**Hand-over after the customer visit**

The customer supplies handling units to builders of bag-emptying and repacking lines. It wants a floor-standing palletizing robot arm with a gripper that unloads bags from pallets. The line builders fit it into their own lines and provide the control cabinet. Volume is 200 a year.

**The bag job**
- Closed paper or woven bags, up to 50 kg, packed tightly in untidy layers. Tops slope up to 7° along the bag. Nothing tells the machine where each bag lies.
- Pallets of 1.2 × 1.0 m stand on the floor, centred 2 m from the machine's axis. Bag tops are 0.25 to 2 m high.
- Pallet and conveyor lie within 150° of swing.
- The gripper must raise a bag 250 mm while the arm stands still.
- A protective stop must not drop the bag. Loss of power or air must not let the machine sink.

**Other tools**
- Some builders will fit their own: 180 kg at the flange, tool included, 3195 mm reach, flange to ISO 9409-1-125-6-M10, and a full turn at the waist.

**Duty and place**
- A quarter turn in 2.5 s with full load at full reach, 16 hours a day. Return to a point within 0.5 mm.
- Dusty halls, 5 to 45 °C, some splashing: IP65 for the arm's drives and electrics.
- Feet within a 1.25 m square. 2 t in all, no single lift over 1.2 t.
- 400 V three-phase and 6 bar air are on site.
- A fitter must be able to change a motor and restore the axis zero without measuring equipment.

**Cost:** 45,000 euros factory cost, without the cabinet.

**Our side:** a mid-sized machine factory with welding, sheet-metal, machining, gear-cutting, grinding, moulding, paint and assembly shops. Outside suppliers cover forging, all common casting methods, extrusion, plastics, heat treatment, electronics, drives, hydraulics and pneumatics.

# The design

**What the 180 kg asks of the arm**

A 50 kg bag and a gripper of about 60 kg make 110 kg, so the builders' own tools set the load. The shoulder stands 330 mm ahead of the waist axis. At full reach 180 kg gives 180 × 9.81 × 2.865 m = 5.1 kNm about it. With the arm's own weight I estimate 11.9 kNm.

A quarter turn in 2.5 s needs 1.0 rad/s² and a top speed of 72°/s. The payload's inertia is 180 × 3.2² = 1840 kg m². With the arm I allow 3500, hence 3.5 kNm at the waist.

**Why the shoulder is 1.75 m up**

For the far top row, 2.45 m out, the wrist must be 1.83 m ahead of the shoulder and 3.28 m above the floor, with the gripper's lift run out. The links are 1350 and 1226 mm, 2576 mm together. With the arm bolted to the floor, its shoulder is 645 mm high and the distance is √(1.83² + 2.64²) = 3.21 m, out of reach. On a 1100 mm pedestal it is 2.4 m. For the lowest near row the elbow bends to about 137° of its 155°.

A gantry would reach every bag too, but it cannot span a pallet 2 m away from feet inside a 1.25 m square.

The pedestal is welded from 140 × 8 mm square tube. Its 23 mm top is faced after welding, so the arm sits flat. Peak shoulder torque, counterbalance and overhang add up to about 22 kNm there, or 13 kN on the worst of eight M24 bolts when the arm points over a corner.

**A driven wrist instead of levelling rods**

Parallelogram rods would keep the flange level without a motor. They need long rods and exposed joints in the dust, and other tools could never tilt. A wrist reducer and motor weigh 27.5 kg and cost the elbow 27.5 × 9.81 × 1.226 = 0.33 kNm. I take the motor. Bags need no forearm roll, so the axes are A1 waist, A2 shoulder, A3 elbow, A5 wrist and A6 flange.

**Torque, axis by axis**

Continuous torque is motor torque × ratio × 0.85:

- A1: 30 Nm × 185 gives 4.7 kNm; 3.5 needed.
- A2: 30 × 240 gives 6.1; about 6.2 needed after the counterbalance. Standing still, the 0.85 falls away and it bears 7.2.
- A3: 30 × 221 gives 5.6; about 3.9 needed.
- A5: 11 × 140 gives 1.3; 180 kg at 295 mm needs 0.52 with the flange level, and a tilted tool more.
- A6: 11 × 85 gives 0.79, with no gravity torque while the flange is level.

One type of 6.5 kW motor serves A1 to A3 and one type of 3 kW motor serves A5 and A6, which helps the cost. Every motor has a spring-applied brake. The reducers are bought two-stage cycloidal units whose main bearings are also the joint's bearings.

**Carrying half the shoulder's load**

Without help, A2 would need twice its motor. A steel spring giving 22 to 28 kN over 240 mm stores 28,000² / (2 × 25 N/mm) = 15.7 kJ. At 700 MPa shear that is about 80 kg of wire.

An oil cylinder with two nitrogen accumulators weighs about 32 kg. With a 50 mm bore and 30 mm rod, 223 bar gives 28 kN, or 5.7 kNm at full lean. A fast stroke in heat may reach 304 bar; a burst disc opens at 400. At 400 bar the 65 mm barrel has 156 MPa of hoop stress at its bore.

**A waist that turns more than once**

A motor on the waist axis would block the cables. It stands beside it and drives a hollow reducer through a 22:110 spur stage, leaving an 82 mm passage. Twisting the harness through 370° in a 210 mm tube would ruin it. It lies instead as a 2.92 m flat spiral in a greased tray in the base, and an arm from the column winds its inner end. The HDPE tray is vacuum-formed, because an injection mould this large would not pay at 200 a year.

A fixed stop would end the travel before a full turn. A dog on the column therefore tips a pawl from one buffer to another.

Hardened and ground gears would carry more. Cost decides for 42CrMo4, finish-hobbed and then nitrided. I estimate 910 MPa on A1's flanks at peak, against 1000 allowed. That is too close for an estimate, so the stage must be rated to ISO 6336 before release.

**Five castings**

Base, column, link arm, forearm and wrist housing combine reducer seats with oil rooms, cable ways or both. Welding each from plate means many seams and stress relief; dies for pieces this large don't pay at this volume. Cored sand casting suits them. It asks for draft, bosses behind blind threads, and walls that feed one another as they freeze.

Base, column and link arm are ductile iron. Forearm and wrist housing are A356-T6, because their weight hangs far from the shoulder.

**Gripping the only free face**

Tightly packed bags leave no gap for fingers or forks, so the gripper sucks on the top. Woven bags leak, and a side-channel blower moves more air than ejectors on the 6 bar line. At 400 mbar the 214 mm opening holds 1440 N; a 50 kg bag lifted at 1 g needs 981 N.

A 3D camera finds the bag. The cup swings ±7.8° between two buffers. An air cylinder with 300 mm stroke raises it, pulling 1649 mm² × 0.6 MPa = 990 N against about 670 N of bag, slide and head. Two 25 mm guide rods take the side load, and check valves hold the slide when air or power fails.

Most of the frame is aluminium plate and slotted profile, since it counts against the payload. The 63 mm suction hose runs outside the arm, where it can be replaced quickly. It has no swivel, so the controller must hold A1 and A6 to a quarter turn each way while it is fitted.

**Cables, assembly and service**

Motor, camera and valve cables enter a box on the base, where a board reads the resolvers. From the waist up the harness follows the links, mostly in conduit. Air, Ethernet and power cross A6 through a rotary union. The gripper's harness has its own plugs.

Each cable tube is pressed into its bare reducer on the bench, so the force bypasses the bearings. The arm is built and wired on trestles with its base open below, then lifted by its fork slots onto two pins. Motors come off from outside. Five gauge cartridges, each with a pin that drops into a reamed hole, restore the zeros.

**Check against the brief**

- 180 kg at full reach: to be confirmed. Standing still at full lean, A2 bears 30 × 240 = 7.2 kNm, as friction in the gearing then helps the motor. It needs 6.2, or 11.9 − 5.7 × 0.93 = 6.6 in a hall at 5 °C, where the nitrogen loses about 7% of its pressure. Raising the arm from there is within peak torque. The 11.9 is an estimate, so A2's motor current must be measured in this pose on the first arm. The reducers' tilting loads are to be confirmed with their supplier.
- Reach: met. A2 stops 5° above horizontal, so a 1220 mm forearm would leave 3190 mm with the flange level, 5 mm short. With 1226 mm it is 330 + 1350 × cos 5° + 1226 + 295 = 3195.9 mm.
- Quarter turn in 2.5 s: met by estimate, 3.5 of 4.7 kNm.
- Full turn: met, 370°, but only with the suction hose off. With it, 180° covers the 150° asked.
- Pallet heights: met, with 2.4 m of the links' 2.576 m used at the far top row and 137° of the elbow's 155° at the lowest near row.
- Bags up to 50 kg: 1440 N of suction against 981 N by calculation; the grip on leaky woven bags is to be tested.
- Return within 0.5 mm: to be tested. The A1 spur gears add 0.06 mm at full reach.
- Bag lift: met, 300 mm. Slope: met, 7.8° along the bag; across it only the foam gives.
- Stops: in a protective stop the blower runs on and keeps the vacuum. Whether the cup then holds a 50 kg bag against the sideways pull of braking isn't shown; it must be worked out from the brakes' torque, then tested. Without power, check valves hold the slide and brakes the arm. A2's brake must bear 6.6 kNm / 240 = 27.5 Nm, which the motor's supplier has yet to confirm. The vacuum fades and the bag can fall. The arm's instructions therefore demand of the line builder a fence whose gate stays locked without power, to keep people clear of the swing until the bag is down.
- IP65 and temperature range: to be tested. The gear rooms have no vents and reach about 0.3 bar warm.
- Feet: met, 1080 × 1120 mm. Filter, connector box and hose overhang one side.
- Mass: met by estimate, 1680 kg of 2 t in all; the heaviest lift is the arm, 1020 kg of 1.2 t.
- Flange: met, six M10 on a 125 mm circle round an 80 mm pilot. 400 V and 6 bar: met, as drives and blower run on the one, slide and valves on the other.
- Zeroing: met, by the five gauge cartridges. Motor change: open until there are props, as the arm must be propped first, because its brake comes off with the motor. For A3's motor the elbow's oil must be drained too. Props for A2, A3 and A5 are to come with each arm, sized for 11.9, 3.9 and 1.3 kNm, but aren't drawn yet. A2's must be clamped at both ends and hold both ways, because the counterbalance can pull an unloaded arm up, with about half as much.
- 16 hours a day: missed until the harness has wider bends, and then to be tested. The harness bends to about 43 mm in the base and 60 mm at the shoulder, tighter than makers usually allow for moving 13 mm cables, so it wears first there. Before the test both bends must be widened to what the cable's maker allows; the room for that has to be worked out. The tray must stay greased.
- Cost: not costed; this must be done against the 45,000 euros before release. Shared motors, sand castings, unground gear flanks and stock profiles serve it.

**Still to be changed**

This is not in the model below yet.

- Holding up its release: the wider harness bends, and the props for changing motors.

design.py (build123d, millimetres) builds the pieces and their assembly, and ends with product, the parts list, where each made piece names the folder of its shop programs. Its other words: bodies: what moves as one, the first standing still; joins: how the copies of a body hold; joints: a tree, each at 0 in the pose drawn; stops: copies that meet at the end of a range; loops: pins that close a linkage; couples: gears, screws, belts and cables; followers: pushed along until they touch; cables: drawn only; order: each copy with the way it comes from, and how far; show: about six seconds of the product at work; stands: false if it is held, hung or bolted down; mounted: what a wall, door or bench holds; pushed: stays until it is moved on; slings: cloth or cord fast to two bodies; yearly: how many are made in a year; spec: the ratings, loads, sizes and flows of such a product; drives: what moves each axis; tools: tool points with their payload; unit: two parts of one bought reducer or screw; harnesses: wires and cables with their ends, holds and runs, cut to length. Part 1 of 5:

FILE: design.py
"""Five-axis palletizing arm, 3195 mm reach, on a welded pedestal, with a vacuum gripper for bags.

Every link is drawn with x forward, y toward the side of the A2 and A3 motors, and z up.
"""
import math
from collections import namedtuple
from functools import cache

from build123d import *


# ---------------------------------------------------------------- axes
STAND_H = 1100
A2_X, A2_Z = 330, 645
LINK_L, ARM_L = 1350, 1226
A6_X, FLANGE_DROP = 295, 250
LINK_LEAN, ARM_RISE = 1, 3.5
A1_POSE, A1_RANGE, A2_RANGE, A3_RANGE = 90, (-185, 185), (-140, -5), (0, 155)

# ---------------------------------------------------------------- end stops and zero points
Buffer = namedtuple("Buffer", "d height thread")
LARGE_BUFFER, SMALL_BUFFER, CUP_BUFFER, BUFFER_STUD = Buffer(50, 30, 10), Buffer(40, 15, 8), Buffer(30, 40, 8), 10
OVERRUN = 1.5  # degrees from a software limit to its buffer
GAUGE_L, INDEX_D, INDEX_DEPTH = 34, 4, 6  # a gauge cartridge's pin is pushed into a reamed index hole of the other link

# ---------------------------------------------------------------- bought drives
Bolts = namedtuple("Bolts", "circle count thread")
Reducer = namedtuple("Reducer", "output body flange z0 z1 length case carrier bore ratio kg")
Motor = namedtuple("Motor", "side length pilot bolts plate shaft reach key centre kg")
Stage = namedtuple("Stage", "module pinion wheel width hub bolts")
RV1 = Reducer(330, 380, 470, 20, 45, 115, Bolts(424, 18, 12), Bolts(280, 12, 16), 90, 37, 92)
RV2 = Reducer(320, 330, 390, 38, 63, 150, Bolts(362, 24, 12), Bolts(286, 16, 16), 0, 241, 76)
RV3 = Reducer(250, 272, 330, 30, 52, 130, Bolts(302, 16, 12), Bolts(190, 10, 16), 0, 221, 44)
RV5 = Reducer(190, 198, 246, 24, 42, 105, Bolts(222, 12, 10), Bolts(166, 12, 10), 0, 141, 18)
RV6 = Reducer(160, 218, 268, 20, 38, 84, Bolts(242, 12, 10), Bolts(125, 12, 8), 68, 32.5, 17)
MAIN_MOTOR = Motor(190, 270, 180, Bolts(215, 4, 12), 12, 28, 60, 8, 10, 28)
WRIST_MOTOR = Motor(110, 240, 95, Bolts(115, 4, 8), 10, 19, 45, 6, 6, 9.5)
STAGE1 = Stage(2.5, 22, 110, 22, 150, Bolts(124, 6, 8))
STAGE6 = Stage(2, 36, 94, 16, 112, Bolts(92, 6, 6))
INPUT_FLANGE = 11  # height of a hollow reducer's input flange above its case
CLAMP_HOLE = 6.8  # holes by which castings are screwed to the machine table
WASHER_SEAT = {10: (22, 2), 16: (30, 2.5)}  # spot face for a carrier screw's hardened washer, across and deep
PILOT = 4  # depth of the recess that centres a carrier
CLEARANCE = {3: 3.4, 4: 4.5, 5: 5.5, 6: 6.6, 8: 9, 10: 11, 12: 13.5, 16: 17.5, 24: 25}
PITCH = {3: 0.5, 4: 0.7, 5: 0.8, 6: 1, 8: 1.25, 10: 1.5, 12: 1.75, 16: 2, 18: 1.5, 24: 3}

# ---------------------------------------------------------------- pedestal (z = 0 is its top)
STAND_X, STAND_Y, TOP_T = 940, 980, 23
TUBE, TUBE_WALL, TUBE_R = 140, 8, 12
LEG_X, LEG_Y = (STAND_X - TUBE) / 2, (STAND_Y - TUBE) / 2
FOOT_PLATE, FOOT_PLATE_T, ANCHOR_PITCH = 280, 20, 220
LEG_L = STAND_H - TOP_T - FOOT_PLATE_T
LONG_RAIL_L, SHORT_RAIL_L = STAND_Y - 2 * TUBE, STAND_X - 2 * TUBE
RAIL_LEVELS = (-TOP_T - TUBE / 2, -540)
SHELF_X, SHELF_Y, SHELF_T = 300, 860, 8
SHELF_Z = RAIL_LEVELS[1] - TUBE / 2
FILTER_X, FILTER_Y, FILTER_Z = 240, 670, -60
BOND_Y, BOND_Z = 250, -550  # the pedestal's earthing stud

# ---------------------------------------------------------------- base frame
FOOT, FOOT_T, FOOT_R, FOOT_SEAT = 754, 25, 120, 23
SCALLOP_X, SCALLOP_Y, SCALLOP_R = (200, 135), 337, 30  # the foot is drawn in between its bolts, opposite the tower
A1_Z, DECK_Z = 195, 167  # the carrier's seat, and the underside of the deck
BASE_WALL = 16
BASE_ROWS = [  # z, then the corners of one quarter: nose, throat, flank
    (20, (375, 212), (240, 215), (175, 365)),
    (175, (352, 108), (224, 190), (100, 272)),
    (192, (342, 100), (214, 180), (94, 260)),
    (198, (322, 90), (200, 167), (86, 242))]
FORK_X, FORK_Z, FORK_W, FORK_H, FORK_R = 238, 122, 140, 66, 18  # slots for a forklift
FORK_WALL, FORK_UNDERSIDE = 9, 77  # each slot is a closed tunnel, which keeps forks and dust from the cables
TRAY_R, TRAY_TOP, TRAY_DEPTH, TRAY_T, TRAY_DRAFT, TRAY_BEND = 282, 60, 55, 4, 3, 10  # the tray in which A1's cable loop glides
TRAY_SCREW_PITCH, TRAY_EAR_R, LOOP_R = (620, 150), 18, 254
TRAY_RIB_T, TRAY_BOSS_D = 13, 18  # the tray's ribs are thinner than the wall that feeds them
TOWER_X, TOWER_Y, TOWER_H, TOWER_ROOF = 190, 262, 312, 29
BOX_T, BOX_LOW, BOX_HIGH, BOX_FOOT, BOX_TOP = 3, 20, 322, 215, 145  # connector box
BOX_W, BOX_SIDE_T, POST = 186, 2, 12
GASKET_T, GASKET_GAP, CABLE_GLAND_D = 3, 2, 63
PAWL_X, PAWL_Z, PAWL_T, PAWL_W, PAWL_L, PAWL_TILT, PAWL_BUFFER = -258, 221, 40, 30, 128, 32, 80  # A1's trailing stop
PAWL_PLAY, STOP_POST_X, STOP_POST_TOP, STOP_PIN_D, PAWL_BORE = 1.5, -312, 292, 25, 20
A1_GAUGE_ANGLE, A1_GAUGE_Z = 215, 252
PANEL_SLOPE = math.degrees(math.atan2(BOX_FOOT - BOX_TOP, BOX_HIGH - BOX_LOW))
PANEL_L, PANEL_T = 308, 4
BOARD_X, BOARD_Y, BOARD_T, STANDOFF = 140, 90, 1.6, 10
FEED_PLUG, RESOLVER_PLUGS = (-56, -24), {axis: (24 * k - 51, 29) for k, axis in enumerate((1, 2, 3, 5, 6))}
FEED_PINS, RESOLVER_PINS = ("+24V", "GND", "BUS_A", "BUS_B"), ("EXC_A", "EXC_B", "MID", "SIN{}", "MID", "COS{}", "TEMP{}", "GND")

# ---------------------------------------------------------------- rotating column
RING_R, RING_TOP, A1_ROOF = 235, 388, 360
POCKET_W, POCKET_H, POCKET_Z, POCKET_R = 38, 36, 284, 203
COLUMN_WALL, TAIL_WALL, TAIL_ROOT_WALL = 14, 20, 28  # the tail carries the counterbalance and thickens toward the cheek
CHEEK_ROWS = [  # y, lean about x and z, then (x, z, r) of the shoulder, the tail and the neck
    (20, 0, 0, (A2_X, A2_Z, 228), (-420, 552, 85), (45, 495, 182)),
    (36, 0, 0, (A2_X, A2_Z, 240), (-420, 552, 95), (45, 495, 190)),
    (65, 1, 1, (A2_X, A2_Z, 245), (-412, 550, 98), (42, 492, 192)),
    (105, 3, 2.5, (A2_X, A2_Z, 238), (-375, 545, 92), (35, 490, 186)),
    (143, 5.5, 4, (A2_X, A2_Z, 212), (-290, 540, 76), (25, 490, 168)),
    (166, 7, 5, (A2_X, A2_Z, 178), (-190, 535, 56), (25, 498, 140)),
    (177, 7, 5, (A2_X, A2_Z, 135), (-110, 535, 36), (35, 515, 105))]
A2_Y, A2_WALL_Y = 8, 40  # the carrier's seat, and the back of the wall that carries it
MOTOR_WELL, MOTOR_HOLE = 322, 252
A1_MOTOR_ANGLE, A1_MOTOR_Z, MOTOR_PAD = 210, 396, 196
PIVOT_X, PIVOT_Z, BALANCER_Y, PIN_FACE_Y = -420, 570, -255, -232
TAIL_ROWS = [(50, 74, (-335, 480, 34)), (-50, 68, (-335, 478, 32)), (-150, 60, (-362, 508, 28)), (PIN_FACE_Y + 26, 53, (-383, 530, 25))]
A2_BUFFER_R, A2_BUFFER_Y, GUARD_R, A2_GAUGE_Y = 226, -84, 222, -38
GUARD_T = 20  # no thicker than the pad that feeds it
GUARD_LUG, GUARD_LUG_L, GUARD_LUG_WALL = [(A2_X, A2_Z + 246, 17), (A2_X + 6, A2_Z + 220, 22)], 46, 10
FEED_WEB_W, FEED_WEB_Z, FEED_RIB_T, FEED_PAD_D, FEED_PAD_R, FEED_PAD_ANGLE = 28, 392, 24, 60, 188, 45  # ways by which the bosses and the guard are fed as they freeze
DRIVER_W, DRIVER_T, DRIVER_Y, DRIVER_SEAT, DRIVER_END = 32, 10, -24, 406, -106  # the arm that turns the cable loop's inner end with the column
DRIVER_THROW, DRIVER_Z, DRIVER_TILT = 44, 64, 60  # its clamp: along the crank, above the sole, and from the upright
MOUNT_Z, MOUNT_H, MOUNT_FLOOR = 172, 16, 3  # a tie on the driver keeps the trunk off the tube's mouth
MARK_ANGLE, MARK_Z, MARK_H = -40, 344, 15  # the lug that shows A1's zero
DOG_R, DOG_OUTLINE = 256, [(6, 306), (13, 318), (13, 346)]  # the dog that meets A1's trailing stop: half of its face

# ---------------------------------------------------------------- link arm (origin on A2)
LINK_WALL = 13
LINK_ROWS = [  # z, half width, y of the inner face, y of the crease, half width and y of the back
    (0, 188, -84, -258, 140, -335),
    (230, 170, -138, -266, 120, -398),
    (460, 147, -166, -287, 102, -421),
    (690, 130, -177, -300, 90, -425),
    (920, 118, -184, -306, 82, -414),
    (1130, 114, -196, -305, 76, -390),
    (1340, 124, -212, -282, 70, -340)]
FLANK_ROWS = [(70, 142, 178, -285), (0, 156, 188, -250), (-70, 144, 174, -212), (-125, 114, 142, -182)]  # z, x of both sides, y of the edge
HUB_R, HEAD_R, CORE_HOLE_Z = 195, 140, 930
LOW_MOUTH_R, HIGH_MOUTH_R = 32, 60
SIDE_WALL_SWELL = (19, 4, 0, 0, 0, 6, 16)  # by row: the side walls thicken toward both cable mouths
A3_Y, HEAD_WALL_Y, HEAD_BACK_Y = -204, -232, -285
HEAD_WELL, COVER_D, ELBOW_COVER_T, COVER_T = 226, 262, 10, 3
CRANK = 210  # from A2 back to the balancer's pin
STOP_LUGS, LUG_ROOT, LUG_TIP_R = ((90, 243), (-50, 232)), (170, 28), 20  # angle and length of the back and the forward lug
NECK_Z, NECK_Y, NECK_WALL = 1040, (-198, -274), 18  # under the head the link is a closed box beside the cable way
A3_BUFFER_R, A3_BUFFER_Y = 196, -150
VANE_X, VANE_T, VANE_W, VANE_L, A3_GAUGE_Y, A3_GAUGE_Z = 176, 8, 20, 88, -160, 14

# ---------------------------------------------------------------- forearm (origin on A3)
ARM_WALL = 12
ARM_ROWS = [  # x, y of both sides, z of bottom and top
    (112, -128, 85, -122, 205),
    (330, -120, 44, -110, 190),
    (560, -146, 4, -108, 166),
    (790, -168, -30, -106, 138),
    (1010, -168, -47, -108, 120),
    (1215, -136, -52, -114, 114)]
ELBOW_R, WRIST_R, A3_MOTOR_Y, MOTOR_FACE = 165, 125, 55, 292
MOTOR_WALL = 26
ARM_RIB, ARM_RIB_Z, ARM_RIB_T = [(110, -70), (370, 90), (110, 90)], 108, 14  # a gusset in the tube leads the side wall's load past the motor's recess
A5_Y = -6
ARM_SEAT_Y = -171.5  # a pad level with the outer side seats the casting on the machine table

# ---------------------------------------------------------------- wrist (origin on A5)
SWING_R, SWING_TOP, A6_MOTOR_Z, CHEEK_Y = 135, -95, -86, 22
A6_PAD, A6_PAD_H = 118, 70
A6_CORE_D = 74  # the cored hole round the wrist tube
FLANGE_D, FLANGE_T, FLANGE_PILOT = 160, 20, 80  # ISO 9409-1-125-6-M10
TOOL_BOLTS = Bolts(125, 6, 10)

# ---------------------------------------------------------------- counterbalance (x from the rear pivot)
BORE, BARREL_D, BARREL_L, ROD_D = 50, 65, 310, 30
EYE_T, PIN_D, PIN_SEAT, PIN_SEAT_L, PIN_LOCK = 36, 30, 35, 70, 52
BEARING_D, BEARING_W = 62, 25
CAP, CAP_X, CAP_SEAT, GLAND_L, GLAND_H, SPIGOT = 86, 65, 15, 60, 250, 5
GLAND_X = CAP_X - CAP_SEAT + BARREL_L - SPIGOT
TIE_PITCH, BOTTLE_Z, ROD_L, ROD_EYE_L, PISTON_L = 62, 100, 391, 66, 40
PISTON_SEAT, PISTON_SEAT_L, PISTON_HOLE = ROD_D + 0.06, 6, 16.5  # the rod's end centres the piston, and a close hole backs the screw's bonded seal all round

# ---------------------------------------------------------------- gripper (z = 0 is the flange face)
ADAPTER_H, FRAME_X, FRAME_Y, PLATE_T, FRAME_H = 44, 245, 340, 10, 442
FRAME_TOP = -ADAPTER_H - PLATE_T
FRAME_LOW = FRAME_TOP - FRAME_H
BAR_T, BAR_H, LOW_BAR_Z = 15, 60, -328
BAR_X = (FRAME_X - BAR_T) / 2
RAIL_L, RAIL_W, RAIL_H, SLOT, SLOT_DEPTH, LIP = 920, 40, 80, 8.2, 12.5, 4.5  # 40 x 80 profile, slot 8
RAIL_Y, RAIL_Z, CROSS_X, SLOT_SCREW_X = (FRAME_Y - RAIL_W) / 2, FRAME_LOW + RAIL_H / 2, 135, -335
ANGLE, ANGLE_T, ANGLE_H, ANGLE_HOLE = 40, 5, 76, 26
DECK_X, DECK_Y, DECK_T = 310, 145, 10
STROKE, ROD_OUT, GUIDE_D, GUIDE_L, GUIDE_X = 300, 37, 25, 470, 80
BUSH_FLANGE, BUSH_SPACER_L = 62, 122  # two ball bushes to a rod, 89 apart
SLIDE_Z = FRAME_LOW - ROD_OUT - STROKE
SLIDE_X, SLIDE_Y, SLIDE_T = 220, 120, 10
LUG_T, LUG_W, LUG_H, LUG_PIVOT, HANGER_X, PIVOT_PLAY = 20, 50, 40, 24, 53, 0.5
EAR_X = HANGER_X - LUG_T - PIVOT_PLAY
SHOULDER_D, SHOULDER_L, SHOULDER_THREAD = 16, 25, 18  # ISO 7379
TILT = math.degrees(math.asin(LUG_PIVOT / math.hypot(CUP_BUFFER.height - LUG_PIVOT, SLIDE_Y / 2)) - math.atan2(CUP_BUFFER.height - LUG_PIVOT, SLIDE_Y / 2))
DUCT_W, DUCT_H, DUCT_Y0, DUCT_Y1, LID_T, END_T = 110, 40, -300, 100, 10, 10
FLUTE_W, FLUTE_DEPTH, FLUTE_PITCH = 4, 1, 16  # two grooves along each side of the duct
VALVE_Y, PORT_D = -247, 50  # the valve rises past the frame at any tilt
CUP_D, CUP_RIM, CUP_H, CUP_WALL, PAD_D, PAD_T = 230, 260, 72, 8, 270, 20
CUP_Z = -LUG_PIVOT - LID_T - DUCT_H
CAMERA_L, CAMERA_W, CAMERA_H, CAMERA_END, CAMERA_X, CAMERA_Z = 495, 112, 168, 12, 64, -146

# ---------------------------------------------------------------- hose and conduits, and how far their clamps stand off
HOSE_D, TRUNK_D, CLIP_SEAT = 63, 45, 26
SPOUT_L, SPOUT_BEAD, HOSE_LAP = 56, 1, 44  # the hose is pushed so far over a spout's bead
# A clamp's ring is turned along its hose and locked by a nut on its stem; a tall one stands on a hexagon pillar that is tightened on its own shoulder.
Clip = namedtuple("Clip", "bore height pillar")
HOSE_CLIP, POST_CLIP, TRUNK_CLIP, LONG_CLIP = Clip(HOSE_D + 1, 92, 40), Clip(HOSE_D + 1, 225, 170), Clip(TRUNK_D, 88, 45), Clip(TRUNK_D, 135, 90)
ELBOW_CLIP, CONDUIT_CLIP, BRANCH_CLIP, LOOP_CLIP = Clip(42, 42, 0), Clip(29, 38, 0), Clip(20, 38, 0), Clip(TRUNK_D, 40, 0)
CLIP_THREAD, PILLAR_AF, PILLAR_STUD, PILLAR_HOLE = 12, 19, 18, 24
CLIP_BOSS_D, CLIP_BOSS_L, POST_BOSS_L = 30, 32, 40  # inside the castings, behind the clamps' threads


# ---------------------------------------------------------------- places and hole patterns
def side(y):
    """The x-z plane at y."""
    return Plane.XZ.offset(-y)


def facing(point, way):
    """A place on a face, with z along the face's outward normal."""
    return Pos(*point) * {"+z": Rot(0, 0, 0), "-z": Rot(180, 0, 0), "+y": Rot(-90, 0, 0), "-y": Rot(90, 0, 0), "+x": Rot(0, 90, 0), "-x": Rot(0, -90, 0)}[way]


def polar(r, degrees):
    return r * math.cos(math.radians(degrees)), r * math.sin(math.radians(degrees))


def ring(place, bolts):
    return [place * Pos(*polar(bolts.circle / 2, (k + 0.5) * 360 / bolts.count)) for k in range(bolts.count)]


def grid(place, dx, dy):
    return [place * Pos(x, y) for x in sorted({-dx / 2, dx / 2}) for y in sorted({-dy / 2, dy / 2})]


def up(z):
    return Pos(0, 0, z)


def down(z=0):
    return facing((0, 0, z), "-z")


Holes = namedtuple("Holes", "places d depth kind through")


def tapped(places, thread, depth, through=False):
    return Holes(places, thread, depth, "tap", through)


def drilled(places, d, depth, through=True):
    return Holes(places, d, depth, "drill", through)


def passing(places, thread, depth):
    return drilled(places, CLEARANCE[thread], depth)


def sunk(places, d, depth):
    return Holes(places, d, depth, "sink", False)


def reamed(places, d, depth, through=False):
    return Holes(places, d, depth, "ream", through)


def behind(frame, holes):
    """The far ends of through holes, facing the other way."""
    return [frame * p * down(-holes.depth) for p in holes.places]


def index_hole(place):
    return reamed([place], INDEX_D, INDEX_DEPTH)


def buffer_holes(places, buffer):
    return tapped(places, buffer.thread, BUFFER_STUD + 6)


def pillar_holes(places):
    return tapped(places, 12, PILLAR_HOLE)


def a2_buffer_seat(lug, a2, hand):
    """Square to the flank of the link arm's lug, with A2 at that angle."""
    angle, length = lug
    taper = math.degrees(math.asin((LUG_ROOT[1] - LUG_TIP_R) / (length - LUG_ROOT[0])))
    flank = A2_ON_COLUMN * Rot(0, 0, angle - a2 - 90) * Pos(length, 0) * Rot(0, 0, -hand * taper)
    return flank * facing((A2_BUFFER_R - length, hand * (LUG_TIP_R + LARGE_BUFFER.height), A2_Y - A2_BUFFER_Y), "-y" if hand > 0 else "+y")


def centres(stage):
    return stage.module * (stage.pinion + stage.wheel) / 2


# Each reducer's carrier face, with z into the reducer, as seen from the two links that it joins.
A1_SEAT = up(A1_Z)
A2_ON_COLUMN, A2_ON_LINK = facing((A2_X, A2_Y, A2_Z), "-y"), facing((0, A2_Y, 0), "-y")
A3_ON_LINK, A3_ON_ARM = facing((0, A3_Y, LINK_L), "+y"), facing((0, A3_Y, 0), "+y")
A5_ON_ARM, A5_ON_SWING = facing((ARM_L, A5_Y, 0), "-y"), facing((0, A5_Y, 0), "-y")
A6_ON_SWING = Pos(A6_X, 0, FLANGE_T - FLANGE_DROP)
A1_MOTOR = Pos(*polar(centres(STAGE1), A1_MOTOR_ANGLE), A1_MOTOR_Z)
A3_MOTOR = facing((0, A3_MOTOR_Y, 0), "+y")
A6_MOTOR = Pos(A6_X, centres(STAGE6), A6_MOTOR_Z)
TRACK_RELIEF = 0.1  # a cable tube's seal track passes through the carrier untouched
A1_TUBE_TOP, A6_TUBE_TOP = RING_TOP + 12, SWING_TOP + 10
SEAL_W, SEAL_T = 10, 8  # section of the lip seals on the cable tubes, whose open sides face the oil

FOOT_BOLTS = [Pos(i * x, j * y) for x, y in ((328, 268), (258, 332)) for i in (-1, 1) for j in (-1, 1)]
FOOT_PINS = [Pos(i * 292, i * 298) for i in (-1, 1)]
BOX_BACK = facing((0, FOOT / 2, 165), "+y")
TOWER_TOP = Pos(0, (TOWER_Y + FOOT / 2) / 2 + 4, TOWER_H)
PAWL_AXIS = Pos(PAWL_X, 0, PAWL_Z)
STOP_PIN = facing((STOP_POST_X, 0, PAWL_Z), "-x")
STOP_WALL = PAWL_X - PAWL_T / 2 - PAWL_PLAY - STOP_POST_X
A1_GAUGE_R = RING_R + GAUGE_L + 2
BASE_HOLES = dict(
    pawl=reamed([STOP_PIN], STOP_PIN_D, STOP_WALL, True),
    buffers=buffer_holes([PAWL_AXIS * Rot(-i * PAWL_TILT, 0, 0) * facing((0, i * (PAWL_W / 2 + SMALL_BUFFER.height), PAWL_BUFFER), way) for i, way in ((-1, "+y"), (1, "-y"))], SMALL_BUFFER),
    extra_stop=tapped(grid(Pos(275, 0, BASE_ROWS[-1][0]), 0, 90), 16, 24),  # takes a second stop where a cell needs a narrower range
    gauge=tapped([Rot(0, 0, A1_GAUGE_ANGLE) * facing((A1_GAUGE_R, 0, A1_GAUGE_Z), "+x")], 8, GAUGE_L - 2, True),
    foot=passing([p * up(FOOT_SEAT) for p in FOOT_BOLTS], 24, FOOT_SEAT),
    pins=reamed([p * down() for p in FOOT_PINS], 16, FOOT_T, True),
    carrier=passing(ring(down(DECK_Z), RV1.carrier), 16, A1_Z - DECK_Z),
    box=tapped(grid(BOX_BACK, 130, 200), 8, 20),
    top=tapped(grid(TOWER_TOP, 130, 60), 8, 20),
    clip=tapped([TOWER_TOP], 12, TOWER_ROOF, True),
    loop=tapped([Pos(-LOOP_R, 0) * down(FORK_UNDERSIDE)], 10, FORK_Z - FORK_H / 2 - FORK_UNDERSIDE, True),
    tray=tapped(grid(down(TRAY_TOP), *TRAY_SCREW_PITCH), 6, 16))
TOP_PLATE_HOLES = dict(foot=tapped(FOOT_BOLTS, 24, TOP_T, True), pins=reamed(FOOT_PINS, 12, TOP_T, True))
COLUMN_PIN = facing((PIVOT_X, PIN_FACE_Y, PIVOT_Z), "-y")
HOSE_POST = Pos(-380, 100, 666)
COLUMN_HOLES = dict(
    case=tapped(ring(A1_SEAT * down(RV1.z1), RV1.case), 12, POCKET_Z - POCKET_H / 2 - A1_Z - RV1.z1, True),
    carrier=passing(ring(A2_ON_COLUMN, RV2.carrier), 16, A2_WALL_Y - A2_Y),
    motor=tapped(ring(A1_MOTOR, MAIN_MOTOR.bolts), 12, 25),
    buffers=buffer_holes([a2_buffer_seat(lug, limit - hand * OVERRUN, hand) for lug, limit, hand in zip(STOP_LUGS, A2_RANGE, (1, -1))], LARGE_BUFFER),
    lock=tapped([COLUMN_PIN * facing((-58, 0, -PIN_LOCK), "-x")], 10, 42, True),
    index=index_hole(Rot(0, 0, A1_GAUGE_ANGLE + A1_POSE) * facing((RING_R, 0, A1_GAUGE_Z), "+x")),
    oil=tapped([Pos(x, y, A1_MOTOR_Z) for x, y in ((45, -90), (70, -150))], 18, 36, True),
    clip=pillar_holes([Pos(25, -165, A1_MOTOR_Z)]),
    riser=tapped([facing((0, TRUNK_CLIP.height, 434), "-y")], 12, COLUMN_WALL, True),
    driver=tapped([Pos(0, y, DRIVER_SEAT) for y in (-66, -94)], 8, 20),
    gauge=tapped([facing((A2_X + RV2.flange / 2 + GAUGE_L + 2, A2_GAUGE_Y, A2_Z), "+x")], 8, GAUGE_L - 3, True),
    post=pillar_holes([HOSE_POST]))
LINK_PIN = facing((-CRANK, PIN_FACE_Y, 0), "-y")
HEAD_BACK = facing((0, HEAD_BACK_Y, LINK_L), "-y")
COVER_BOLTS = Bolts(244, 6, 6)
VANE = facing((VANE_X, A3_GAUGE_Y, LINK_L + A3_GAUGE_Z), "+x")
VANE_SCREWS, VANE_END = [Pos(0, -54), Pos(0, -72)], 7
LINK_HOLES = dict(
    case=tapped(ring(A2_ON_LINK * down(RV2.z1), RV2.case), 12, 28),
    carrier=passing(ring(A3_ON_LINK, RV3.carrier), 16, A3_Y - HEAD_WALL_Y),
    cover=tapped(ring(HEAD_BACK, COVER_BOLTS), 6, 16),
    buffers=buffer_holes([up(LINK_L) * Rot(0, limit + i * OVERRUN - 90, 0) * Pos(i * A3_BUFFER_R, A3_BUFFER_Y, -SMALL_BUFFER.height) for limit, i in zip(A3_RANGE, (-1, 1))], SMALL_BUFFER),
    lock=tapped([LINK_PIN * facing((-37, 0, -PIN_LOCK), "-x")], 10, 21, True),
    vane=tapped([VANE * p * up(-VANE_T) for p in VANE_SCREWS], 6, 18),
    oil=tapped([facing((0, -168, -150), "-y")], 18, 20, True),  # A2's drain
    clamp=drilled([facing((0, -418, CORE_HOLE_Z), "-y")], CLAMP_HOLE, 22),
    trunk=pillar_holes([facing((0, -182, 0), "-y")]),
    clips=pillar_holes([facing((0, y, z), "-y") for y, z in ((-391, 215), (-388, 1120))]))
ARM_BACK = facing((ARM_ROWS[0][0] - 6, -20, 166), "-x")
ARM_WINDOW, WRIST_CROWN = facing((1045, -150, 15), "-y"), facing((ARM_L, -150, 0), "-y")
ARM_HOLES = dict(
    elbow=tapped(ring(A3_ON_ARM * down(RV3.z1), RV3.case), 12, 30),
    wrist=tapped(ring(A5_ON_ARM * down(RV5.z1), RV5.case), 10, 28),
    motor=tapped(ring(A3_MOTOR, MAIN_MOTOR.bolts), 12, 25),
    elbow_oil=tapped([A3_MOTOR * Pos(0, y) for y in (-116, 116)], 18, MOTOR_WALL, True),
    wrist_oil=tapped([facing((ARM_L, -140, -72), "-y")], 18, 23, True),
    cover=tapped(grid(ARM_BACK * Pos(10, 0), 0, 130), 6, 14),
    clips=tapped([facing((x, y, 0), "-y") for x, y in ((380, -122), (600, -148), (900, -169))], 10, 20),
    branch=tapped([Pos(0, -20, ELBOW_R)], 10, 17),
    clamp=drilled([facing((-194, ARM_SEAT_Y, 15), "-y")], CLAMP_HOLE, 60),
    gauge=tapped([facing((VANE_X + GAUGE_L + 2, A3_GAUGE_Y, A3_GAUGE_Z), "+x")], 8, GAUGE_L - 2, True),
    hose=pillar_holes([facing((x, y, 80), "-y") for x, y in ((500, -130), (950, -162))]))
SWING_HOLES = dict(
    carrier=passing(ring(A5_ON_SWING, RV5.carrier), 10, CHEEK_Y - A5_Y),
    case=tapped(ring(A6_ON_SWING * down(RV6.z1), RV6.case), 10, 28),
    motor=tapped(ring(A6_MOTOR, WRIST_MOTOR.bolts), 8, 16),
    oil=tapped([Pos(A6_X + x, y, A6_MOTOR_Z) for x, y in ((72, -30), (-72, 48))], 18, 22, True),
    clip=tapped([Pos(A6_X - 50, -70, A6_MOTOR_Z)], 10, 17),
    union=tapped([Pos(A6_X + 25, -75, A6_MOTOR_Z)], 6, 17),
    gauge=tapped([facing((0, CHEEK_Y, -RV5.case.circle / 2), "+y")], 8, GAUGE_L - 2, True))
WASHER_SEATS = {n: sunk(places, *WASHER_SEAT[rv.carrier.thread]) for n, rv, places in (
    (1, RV1, BASE_HOLES["carrier"].places), (2, RV2, behind(Location(), COLUMN_HOLES["carrier"])), (3, RV3, behind(Location(), LINK_HOLES["carrier"])), (5, RV5, behind(Location(), SWING_HOLES["carrier"])))}
A2_INDEX = index_hole(facing((RV2.flange / 2, 0, A2_Y - A2_GAUGE_Y), "+x"))
A5_INDEX = index_hole(facing((0, -RV5.case.circle / 2, RV5.z0), "-z"))
UNION_ANGLE, UNION_SEAT, UNION_SEAT_L, UNION_L = 55, 61, 10, 120  # rotary union in the wrist tube
UNION = Pos(A6_X, 0, A6_TUBE_TOP) * Rot(0, 0, UNION_ANGLE)

SIDE_Y = FRAME_Y / 2 + PLATE_T
BAR_LEVELS = (FRAME_TOP - BAR_H / 2, LOW_BAR_Z)
BAR_SCREW_PITCH, SLOT_PITCH, BAR_TOP_SCREWS = 36, 40, (-130, 0, 130)
SIDE_BAR_SCREWS = [(i * BAR_X, z + j * BAR_SCREW_PITCH / 2) for z in BAR_LEVELS for i in (-1, 1) for j in (-1, 1)]
SIDE_RAIL_SCREWS = [(i * 108, RAIL_Z + j * SLOT_PITCH / 2) for i in (-1, 1) for j in (-1, 1)]
CAMERA_SCREWS = [(CAMERA_X - 4 + i * 30, CAMERA_Z + j * 55) for i in (-1, 1) for j in (-1, 1)]
VALVE_PLACES, FRAME_CLIP, INNER_CLIP = [(-30, -180), (-30, -320)], (85, -150), (62, -205)
VALVE_SCREWS = [(x + i * 11, z) for x, z in VALVE_PLACES for i in (-1, 1)]
LID_SCREWS = [Pos(i * 46, y) for i in (-1, 1) for y in (-140, -65, 70)]
CUP_BOLTS, MESH_BOLTS, BUSH_BOLTS = Bolts(130, 4, 6), Bolts(180, 6, 5), Bolts(51, 4, 5)


# ---------------------------------------------------------------- modelling helpers
def belt(circles, inset=0):
    """The face inside a belt laid anticlockwise round circles (u, v, r); a negative r is a hollow corner."""
    wheels = [(Vector(u, v), r - inset) for u, v, r in circles]
    pairs = list(zip(wheels, wheels[1:] + wheels[:1]))
    normals = [math.degrees(math.atan2((b - a).Y, (b - a).X) - math.acos((ra - rb) / (b - a).length)) for (a, ra), (b, rb) in pairs]
    edges = []
    for k, ((a, ra), (b, rb)) in enumerate(pairs):
        start, end = normals[k - 1], normals[k]
        turn = (end - start) % 360 if ra > 0 else -((start - end) % 360)
        edges.append(Edge.make_three_point_arc(*(a + polar(ra, t) for t in (start, start + turn / 2, end))))
        edges.append(Edge.make_line(a + polar(ra, end), b + polar(rb, end)))
    return Face(Wire(edges))


def rounded(points, radius, inset=0):
    """An anticlockwise polygon with all its corners rounded."""
    points, circles = [Vector(p) for p in points], []
    for a, b, c in zip(points[-1:] + points, points, points[1:] + points[:1]):
        u, v = (a - b).normalized(), (c - b).normalized()
        centre = b + (u + v) * (radius / abs(v.cross(u).Z))
        circles.append((centre.X, centre.Y, math.copysign(radius, v.cross(u).Z)))
    return belt(circles, inset)


def slab(z, x0, x1, y0, y1, radius=5):
    return up(z) * rounded([(x0, y0), (x1, y0), (x1, y1), (x0, y1)], radius)


def outline(points):
    return Face(Wire.make_polygon(points))


def turned(profile, place=Location(), mode=Mode.ADD):
    """Revolves (r, z) points about the z axis of a place."""
    revolve(place * (Plane.XZ * outline(profile)), place.z_axis, mode=mode)


def disc(d, z0, z1, places=(Location(),), mode=Mode.ADD):
    with Locations(*[p * up((z0 + z1) / 2) for p in places]):
        Cylinder(d / 2, abs(z1 - z0), mode=mode)


def bore(d, z0, z1, places=(Location(),)):
    disc(d, z0, z1, places, Mode.SUBTRACT)


def block(x0, x1, y0, y1, z0, z1, mode=Mode.ADD):
    with Locations(((x0 + x1) / 2, (y0 + y1) / 2, (z0 + z1) / 2)):
        Box(abs(x1 - x0), abs(y1 - y0), abs(z1 - z0), mode=mode)


def bosses(places, d, height):
    """Cast bosses with their tops at the places, 8 degrees of draft."""
    with Locations(*places):
        Cone(d / 2 + 0.14 * height, d / 2, height, align=(Align.CENTER, Align.CENTER, Align.MAX))


def seat(place, d, depth):
    """A fitting bore with a lead-in."""
    turned([(0, 0), (d / 2 + 0.8, 0), (d / 2, -0.8), (d / 2, -depth), (0, -depth)], place, Mode.SUBTRACT)


def cut_holes(*patterns):
    add([place * down() * Solid.make_cylinder(holes.d / 2, holes.depth + 2 * holes.through) for holes in patterns for place in holes.places], mode=Mode.SUBTRACT)


def keyway_top(shaft, key):
    """DIN 6885: from the axis to the floor of the hub's keyway."""
    return shaft / 2 + {6: 2.8, 8: 3.3}[key]


# The spur gears are never quenched: they are finish-hobbed on their ground bores, from 42CrMo4 of 30 HRC, and then nitrided,
# which leaves the flanks true
BACKLASH = 0.02  # off each gear's teeth, in modules


def gear_outline(module, teeth):
    """Involute teeth, 20 degrees."""
    pitch = module * teeth / 2
    base, root, tip = pitch * math.cos(math.radians(20)), pitch - 1.25 * module, pitch + module

    def half(r):
        roll = math.acos(min(base / r, 1))
        return math.degrees((math.pi / 2 - BACKLASH) / teeth + math.tan(math.radians(20)) - math.radians(20) - math.tan(roll) + roll)

    edges, foot = [], max(base, root)
    radii = [foot + (tip - foot) * share for share in (0, 0.1, 0.3, 0.6, 1)]
    for k in range(teeth):
        a = k * 360 / teeth
        for s in (-1, 1):
            edges.append(Edge.make_spline([Vector(polar(r, a + s * half(r))) for r in radii]))
            if foot > root:
                edges.append(Edge.make_line(polar(root, a + s * half(root)), polar(foot, a + s * half(root))))
        edges.append(Edge.make_line(polar(tip, a - half(tip)), polar(tip, a + half(tip))))
        edges.append(Edge.make_line(polar(root, a + half(root)), polar(root, a + 360 / teeth - half(root))))
    return Face(Wire(edges))


# ---------------------------------------------------------------- base frame
def base_section(z, *quarter, inset=0):
    half = [*quarter, *[(-x, y) for x, y in quarter[::-1]]]
    return Plane.XY.offset(z) * rounded(half + [(-x, -min(y, SCALLOP_Y - 12)) for x, y in half], 30, inset)


def foot_outline():
    c = FOOT / 2 - FOOT_R
    half = [(SCALLOP_X[1], -SCALLOP_Y - SCALLOP_R, -SCALLOP_R), (SCALLOP_X[0], SCALLOP_R - FOOT / 2, SCALLOP_R), (c, -c, FOOT_R), (c, c, FOOT_R)]
    return belt(half + [(-x, y, r) for x, y, r in half[::-1]])


def fork_width(z):
    """Half the width of the V in which the pawl tips over, between the seats of its buffers."""
    return (PAWL_W / 2 + SMALL_BUFFER.height) / math.cos(math.radians(PAWL_TILT)) + (z - PAWL_Z) * math.tan(math.radians(PAWL_TILT))


@cache
def base_skin():
    with BuildPart() as skin:
        extrude(foot_outline(), amount=FOOT_T, taper=3)
        loft([base_section(*row) for row in BASE_ROWS], ruled=True)
        bosses([up(A1_Z + PILOT + 2)], RV1.output + 30, 12)
        loft([slab(z, -x, x, y, FOOT / 2, 14) for z, x, y in ((0, TOWER_X / 2 + 14, TOWER_Y - 20), (TOWER_H, TOWER_X / 2, TOWER_Y))])
        inner = PAWL_X + PAWL_T / 2
        loft([slab(z, STOP_POST_X + draft, inner - draft, draft - 108, 108 - draft, 8) for z, draft in ((180, 0), (STOP_POST_TOP, 2.5))])
        loft([Plane.XY.offset(z) * outline([(STOP_POST_X + STOP_WALL - draft, -half), (inner + 6, -half), (inner + 6, half), (STOP_POST_X + STOP_WALL - draft, half)])
              for z, draft in ((BASE_ROWS[-1][0] - 2, 0), (STOP_POST_TOP + 2, 2)) for half in [fork_width(z)]], mode=Mode.SUBTRACT)
        extrude(Rot(0, 0, A1_GAUGE_ANGLE) * slab(180, RING_R + 4, A1_GAUGE_R, -19, 19, 4), amount=A1_GAUGE_Z + 18 - 180)
    return skin.part


@cache
def base_cores():
    """The hollow of the base with the cable way through the tower, and the two fork slots, with their core prints."""
    with BuildPart() as forks:
        with BuildSketch(side(0)):
            with Locations((-FORK_X, FORK_Z), (FORK_X, FORK_Z)):
                RectangleRounded(FORK_W, FORK_H, FORK_R)
        extrude(amount=330, both=True)
    with BuildPart() as core:
        low, high = BASE_ROWS[0], (DECK_Z, (353, 114), (225, 191), (104, 277))
        loft([base_section(-40, *low[1:], inset=BASE_WALL), base_section(*low, inset=BASE_WALL), base_section(*high, inset=BASE_WALL)], ruled=True)
        disc(200, DECK_Z - 10, A1_Z + 50)
        with BuildSketch(side(0)):
            with Locations((-FORK_X, FORK_UNDERSIDE), (FORK_X, FORK_UNDERSIDE)):
                RectangleRounded(FORK_W + 2 * FORK_WALL, 2 * FORK_H, FORK_R + FORK_WALL, align=(Align.CENTER, Align.MIN))
        extrude(amount=330, both=True, mode=Mode.SUBTRACT)
        for x, y, z in (place.position for place in BASE_HOLES["tray"].places):  # ribs from the tunnels to the noses carry the tray
            block(x, math.copysign(FOOT / 2, x), y - TRAY_RIB_T / 2, y + TRAY_RIB_T / 2, z, FORK_Z, Mode.SUBTRACT)
        bore(TRAY_BOSS_D, 0, TRAY_TOP - FORK_Z, BASE_HOLES["tray"].places)
        with BuildSketch(side(TOWER_Y + 14)):
            with Locations((0, TOWER_H - TOWER_ROOF)):
                RectangleRounded(TOWER_X - 30, 236, 14, align=(Align.CENTER, Align.MAX))
        extrude(amount=-(FOOT / 2 - TOWER_Y - 42))
        with BuildSketch(side(200)):
            with Locations((0, DECK_Z - 2)):
                RectangleRounded(TOWER_X - 30, 96, 10, align=(Align.CENTER, Align.MAX))
        extrude(amount=-100)
        with BuildSketch(side(FOOT / 2 + 50)):
            with Locations((0, 160)):
                RectangleRounded(100, 200, 20)
        extrude(amount=100)
    return core.part, *forks.solids()


def make_base_frame():
    with BuildPart() as base:
        add(base_skin())
        for core in base_cores():
            add(core, mode=Mode.SUBTRACT)
        seat(up(A1_Z + PILOT + 2), RV1.output, PILOT + 2)
        bore(48, 0, FOOT_T - FOOT_SEAT + 1, BASE_HOLES["foot"].places)
        cut_holes(*BASE_HOLES.values())
        cut_holes(WASHER_SEATS[1])
    return base.part


TRAY_HOLES = passing(grid(down(), *TRAY_SCREW_PITCH), 6, TRAY_T)
TRAY_MOUTH = TRAY_R + TRAY_DEPTH * math.tan(math.radians(TRAY_DRAFT))


def tray_form(wall=0):
    """What the upturned tray covers, on a plate under its flange; with a wall, as far as its outside."""
    reach = TRAY_R + 90
    section = rounded([(-30, -30), (reach, -30), (reach, 0), (TRAY_MOUTH, 0), (TRAY_R, TRAY_DEPTH), (-30, TRAY_DEPTH)], TRAY_BEND, -wall)
    with BuildPart() as form:
        with BuildSketch(Plane.XZ):
            add(section)
            split(bisect_by=Plane.YZ)
        revolve(axis=Axis.Z)
    return form.part


def tray_outline():
    x, y = (pitch / 2 for pitch in TRAY_SCREW_PITCH)
    return belt([(i * u, i * v, r) for i in (1, -1) for u, v, r in ((x, -y, TRAY_EAR_R), (x, y, TRAY_EAR_R), (0, 0, TRAY_R + 9))])


def make_cable_tray():
    with BuildPart() as tray:
        extrude(tray_outline(), amount=TRAY_TOP, dir=(0, 0, 1))
        add(tray_form(TRAY_T), mode=Mode.INTERSECT)
        add(tray_form(), mode=Mode.SUBTRACT)
        cut_holes(TRAY_HOLES)
    return tray.part


# The column's dog tips the pawl over from one buffer to the other, so that the waist stops after more than a full turn
PAWL_EYE = reamed([facing((-PAWL_T / 2, 0, 0), "-x")], PAWL_BORE, PAWL_T, True)
STOP_PIN_L = STOP_WALL + PAWL_PLAY + PAWL_T - 2
STOP_PIN_PROFILE = [(0, -STOP_PIN_L), (PAWL_BORE / 2 - 0.8, -STOP_PIN_L), (PAWL_BORE / 2 + 0.02, 2 - STOP_PIN_L), (PAWL_BORE / 2 + 0.02, -STOP_WALL - PAWL_PLAY), (STOP_PIN_D / 2 - 0.5, -STOP_WALL - PAWL_PLAY),
                    (STOP_PIN_D / 2 - 0.04, -STOP_WALL - 1), (STOP_PIN_D / 2 - 0.04, 0), (16, 0), (16, 5), (0, 5)]


def make_stop_pawl():
    with BuildPart() as pawl:
        block(-PAWL_T / 2, PAWL_T / 2, -PAWL_W / 2, PAWL_W / 2, -PAWL_W / 2, PAWL_L)
        cut_holes(PAWL_EYE)
    return pawl.part


def make_stop_pin():
    return lathe_part(STOP_PIN_PROFILE)


# ---------------------------------------------------------------- rotating column
def cheek_section(y, lean_x, lean_z, *circles, inset=0):
    lean = Pos(A2_X, y, A2_Z) * Rot(lean_x, 0, -lean_z) * Pos(-A2_X, 0, -A2_Z)
    return lean * (side(0) * belt(circles, inset))


def tail_section(y, r, keel, inset=0):
    return side(y) * belt([(PIVOT_X, PIVOT_Z, r), keel], inset)


RING_PROFILE = [(0, A1_Z + RV1.z1), (RING_R, A1_Z + RV1.z1), (RING_R, 352), (231, 367), (220, 378), (200, 383), (0, RING_TOP)]
TAIL_WINDOW = [(-330, 590), (-250, 490), (-170, 600)]
SCOOP = [(-235, -28, 60), (-235, -60, 60), (25, -60, 60), (25, 28, 60), (-30, 28, 60)]  # room for the A1 motor and the cables; it runs out toward the tail, which the counterbalance bends
HEEL = [(-208, 0, 24), (-150, 0, 24), (-150, 72, 24), (-195, 72, 24)]  # fills the notch between the ring and the cheek behind the motor pad
CABLE_PORT = facing((-20, 88, 600), "-y")

def horn_outline():
    """The horn that carries both A2 buffers, at its top."""
    back, forward = [[tuple((A2_ON_COLUMN.inverse() * seat * Pos(i * LARGE_BUFFER.d / 2, 0)).position)[:2] for i in (-1, 1)] for seat in COLUMN_HOLES["buffers"].places]
    return A2_ON_COLUMN * up(A2_Y - A2_BUFFER_Y + LARGE_BUFFER.d / 2) * outline([*back, polar(236, 182), *forward[::-1], polar(210, 182)])


@cache
def column_skin():
    with BuildPart() as skin:
        loft([cheek_section(*row) for row in CHEEK_ROWS])
        extrude(up(250) * belt(SCOOP), amount=700, mode=Mode.SUBTRACT)
        turned(RING_PROFILE)
        extrude(up(A1_MOTOR_Z - 2) * belt(HEEL), amount=-44)
        loft([tail_section(*row) for row in TAIL_ROWS])
        bosses([A2_ON_COLUMN * up(PILOT)], RV2.output + 20, 24)
        extrude(horn_outline(), amount=135, dir=(0, 1, 0))
        disc(28, 0, 3 - GAUGE_L, COLUMN_HOLES["gauge"].places)
        loft([side(y) * outline([(i * (x + draft), z) for i in (1, -1) for x, z in DOG_OUTLINE[::i]]) for y, draft in ((RING_R - 5, 2.5), (DOG_R, 0))])
        extrude(Rot(0, 0, MARK_ANGLE) * slab(MARK_Z, RING_R - 12, RING_R + 16, -13, 13), amount=MARK_H)
        revolve(A2_ON_COLUMN * Rot(0, 0, -5) * (Plane.XZ * slab(0, GUARD_R - GUARD_T, GUARD_R, -22, 52, 8)), A2_ON_COLUMN.z_axis, 95)  # guards the reducer's screws
        extrude(side(-GUARD_LUG_L) * belt(GUARD_LUG), amount=GUARD_LUG_L, dir=(0, 1, 0))
        loft([side(y) * belt(GUARD_LUG, GUARD_LUG_WALL + draft) for y, draft in ((-GUARD_LUG_L, 0), (-COLUMN_WALL, 1))], ruled=True, mode=Mode.SUBTRACT)  # cored from the link arm's side
        with BuildSketch(Plane(A1_MOTOR)):
            RectangleRounded(MOTOR_PAD, MOTOR_PAD, 30)
        extrude(amount=-52)
        bosses([A1_MOTOR * down(-92)], 100, 44)
        bosses(COLUMN_HOLES["oil"].places + COLUMN_HOLES["clip"].places, 36, 20)
        for x, y, _ in (place.position for place in COLUMN_HOLES["oil"].places):  # webs from the motor pad
            block(A1_MOTOR.position.X, x, y - FEED_WEB_W / 2, y + FEED_WEB_W / 2, A1_ROOF, FEED_WEB_Z)
        bosses(COLUMN_HOLES["driver"].places, 26, 24)
        bosses([HOSE_POST], 28, 32)
        bosses([COLUMN_PIN], 64, 28)
        with Locations(up(POCKET_Z)), PolarLocations(POCKET_R + 25, RV1.case.count, 180 / RV1.case.count):
            Box(50, POCKET_W, POCKET_H, mode=Mode.SUBTRACT)
    return skin.part


@cache
def column_cores():
    with BuildPart() as cheek:
        rows = [(CHEEK_ROWS[0][0] + COLUMN_WALL, *CHEEK_ROWS[1][1:]), *CHEEK_ROWS[2:5], (CHEEK_ROWS[5][0] - 6, *CHEEK_ROWS[5][1:])]
        loft([cheek_section(*row, inset=COLUMN_WALL + more) for row, more in zip(rows, (2, 0, 1, 6, 8))])
        block(-540, SCOOP[0][0], 0, CHEEK_ROWS[0][0] + TAIL_ROOT_WALL, 350, 750, mode=Mode.SUBTRACT)
        loft([tail_section(*row, inset=TAIL_WALL) for row in TAIL_ROWS[:3]])
        extrude(up(250) * belt(SCOOP, -COLUMN_WALL), amount=700, mode=Mode.SUBTRACT)
        disc(2 * RING_R + 60, 200, RING_TOP - 8, mode=Mode.SUBTRACT)
        bore(RV2.output + 50, 0, A2_Y - A2_WALL_Y, [A2_ON_COLUMN])
        extrude(horn_outline(), amount=153, dir=(0, 1, 0), mode=Mode.SUBTRACT)
        bore(CLIP_BOSS_D, 0, -POST_BOSS_L, [HOSE_POST])
        x, y, z = HOSE_POST.position
        block(x - FEED_RIB_T / 2, x + FEED_RIB_T / 2, CHEEK_ROWS[1][0], y, z - POST_BOSS_L, z, Mode.SUBTRACT)  # a rib from the tail's root to the post's boss
        bore(FEED_PAD_D, 0, A2_Y - A2_WALL_Y, [A2_ON_COLUMN * Pos(*polar(FEED_PAD_R, FEED_PAD_ANGLE))])  # a pad from the carrier's wall to the guard's root
        disc(MOTOR_WELL, -70, -290, [A2_ON_COLUMN])
        disc(MOTOR_HOLE, 40, -80, [A2_ON_COLUMN])
        disc(110, 30, -30, [CABLE_PORT])
        disc(PIN_SEAT - 8, 25, -90, [COLUMN_PIN])
        extrude(side(110) * rounded(TAIL_WINDOW, 18), amount=190, dir=(0, 1, 0))
    with BuildPart() as gear:
        turned([(0, 170), (RV1.body / 2 - 4, 170), (RV1.body / 2 - 4, 258), (RV1.body / 2 + 3, 258), (RV1.body / 2 + 3, 345), (178, A1_ROOF), (48, A1_ROOF), (48, 440), (0, 440)])
        disc(80, 44, -80, [A1_MOTOR])
    return cheek.part, gear.part


def make_rotating_column():
    with BuildPart() as column:
        add(column_skin())
        for core in column_cores():
            add(core, mode=Mode.SUBTRACT)
        seat(A1_SEAT * down(RV1.z1), RV1.body, 20)
        seat(A2_ON_COLUMN * up(PILOT), RV2.output, PILOT)
        seat(A1_MOTOR, MAIN_MOTOR.pilot, 5)
        seat(down(A1_ROOF), RV1.bore + 2 * SEAL_W, SEAL_T + 1)
        seat(COLUMN_PIN, PIN_SEAT, PIN_SEAT_L + 2)
        cut_holes(*COLUMN_HOLES.values())
        cut_holes(WASHER_SEATS[2])
    return column.part


DRIVER_HOLES = dict(
    foot=passing([p * up(DRIVER_T) for p in COLUMN_HOLES["driver"].places], 8, DRIVER_T),
    mount=tapped([facing((0, DRIVER_Y, MOUNT_Z), "+y")], 6, DRIVER_T, True),
    clip=tapped([facing((DRIVER_THROW, DRIVER_Y, DRIVER_Z), "+y")], 12, DRIVER_T, True))


def driver_outline(top):
    """The arm's leg and its crank, in x and z."""
    half, reach = DRIVER_W / 2, DRIVER_THROW + DRIVER_W / 2
    with BuildSketch() as leg:
        Polygon((-half, top), (-half, DRIVER_Z - half), (reach, DRIVER_Z - half), (reach, DRIVER_Z + half), (half, DRIVER_Z + half), (half, top), align=None)
        fillet(leg.vertices().sort_by(Axis.Y)[:4], 12)
    return leg.face()


def make_loop_driver():  # it reaches down through the A1 cable tube
    leg = driver_outline(DRIVER_SEAT - DRIVER_T)
    with BuildPart() as driver:
        extrude(side(DRIVER_Y) * leg, amount=DRIVER_T, dir=(0, -1, 0))
        revolve(driver.faces().sort_by(Axis.Z)[-1], Axis((0, DRIVER_Y - 2 * DRIVER_T, DRIVER_SEAT - DRIVER_T), (1, 0, 0)), 90)
        block(-DRIVER_W / 2, DRIVER_W / 2, DRIVER_END, DRIVER_Y - 2 * DRIVER_T, DRIVER_SEAT, DRIVER_SEAT + DRIVER_T)
        cut_holes(*DRIVER_HOLES.values())
    return driver.part


# ---------------------------------------------------------------- link arm
def link_section(z, width, inner, crease, back, outer, inset=0):
    half = [(back, outer + 12), (width, crease), (width - 8, inner - 6)]
    return Plane.XY.offset(z) * rounded([(0, outer), *half, (0, inner), *[(-x, y) for x, y in half[::-1]]], 24, inset)


# (y, z): the cable duct in the link's back opens under a hood at each end, and the side walls run out of each mouth in a wide radius
LOW_MOUTH = [(-230, -90), (-230, 50), (-460, 100), (-460, -90)]
HIGH_MOUTH = [(NECK_Y[1], 1440), (-480, 1440), (-480, 1183), (NECK_Y[1], 1197)]
HUB_PROFILE = [(0, RV2.z1), (HUB_R, RV2.z1), (HUB_R, 150), (190, 166), (176, 176), (22, 192), (0, 192)]
HEAD_PROFILE = [(0, PILOT), (HEAD_R, PILOT), (HEAD_R, -72), (HEAD_R - 7, HEAD_BACK_Y - A3_Y), (0, HEAD_BACK_Y - A3_Y)]
HUB_SADDLE = [(0, 0, HUB_R - 3), (-132, 185, -32), (-230, 128, 20), (-230, -20, 20), (230, -20, 20), (230, 128, 20), (132, 185, -32)]  # blends the hub into the side walls


@cache
def link_skin():
    with BuildPart() as skin:
        loft([link_section(*row) for row in LINK_ROWS])
        for mouth, radius, draft in ((LOW_MOUTH, LOW_MOUTH_R, 7), (HIGH_MOUTH, HIGH_MOUTH_R, -7)):
            loft([Pos(250 * i, 6 * abs(i), draft * abs(i)) * (Plane.YZ * rounded(mouth, radius)) for i in (-1, 0, 1)], ruled=True, mode=Mode.SUBTRACT)
        turned(HUB_PROFILE, A2_ON_LINK)
        turned(HEAD_PROFILE, A3_ON_LINK)
        loft([side(y) * belt([(-CRANK, 0, 37), (x, 6, r)]) for y, x, r in ((-125, -174, 32), (PIN_FACE_Y, -183, 30))])
        loft([slab(z, x0, x1, y, -150, 12) for z, x0, x1, y in FLANK_ROWS])
        for angle, length in STOP_LUGS:
            extrude(side(-60) * belt([(*polar(length, angle), LUG_TIP_R), (*polar(LUG_ROOT[0], angle), LUG_ROOT[1])]), amount=84, dir=(0, -1, 0))
        seats = list(zip(LINK_HOLES["buffers"].places, (-1, 1)))  # the horn that carries both A3 buffers
        loft([outline([(seat * Pos(i * x, y)).position for seat, i in seats for x in (-22, reach)[::i]]) for y, reach in ((-58, 70), (SMALL_BUFFER.d / 2, 22))], ruled=True)
        extrude(VANE * slab(-VANE_T, -13, 13, -84, -44, 4), amount=-34)
        bore(PIN_SEAT - 8, 10, -130, [LINK_PIN])
    return skin.part
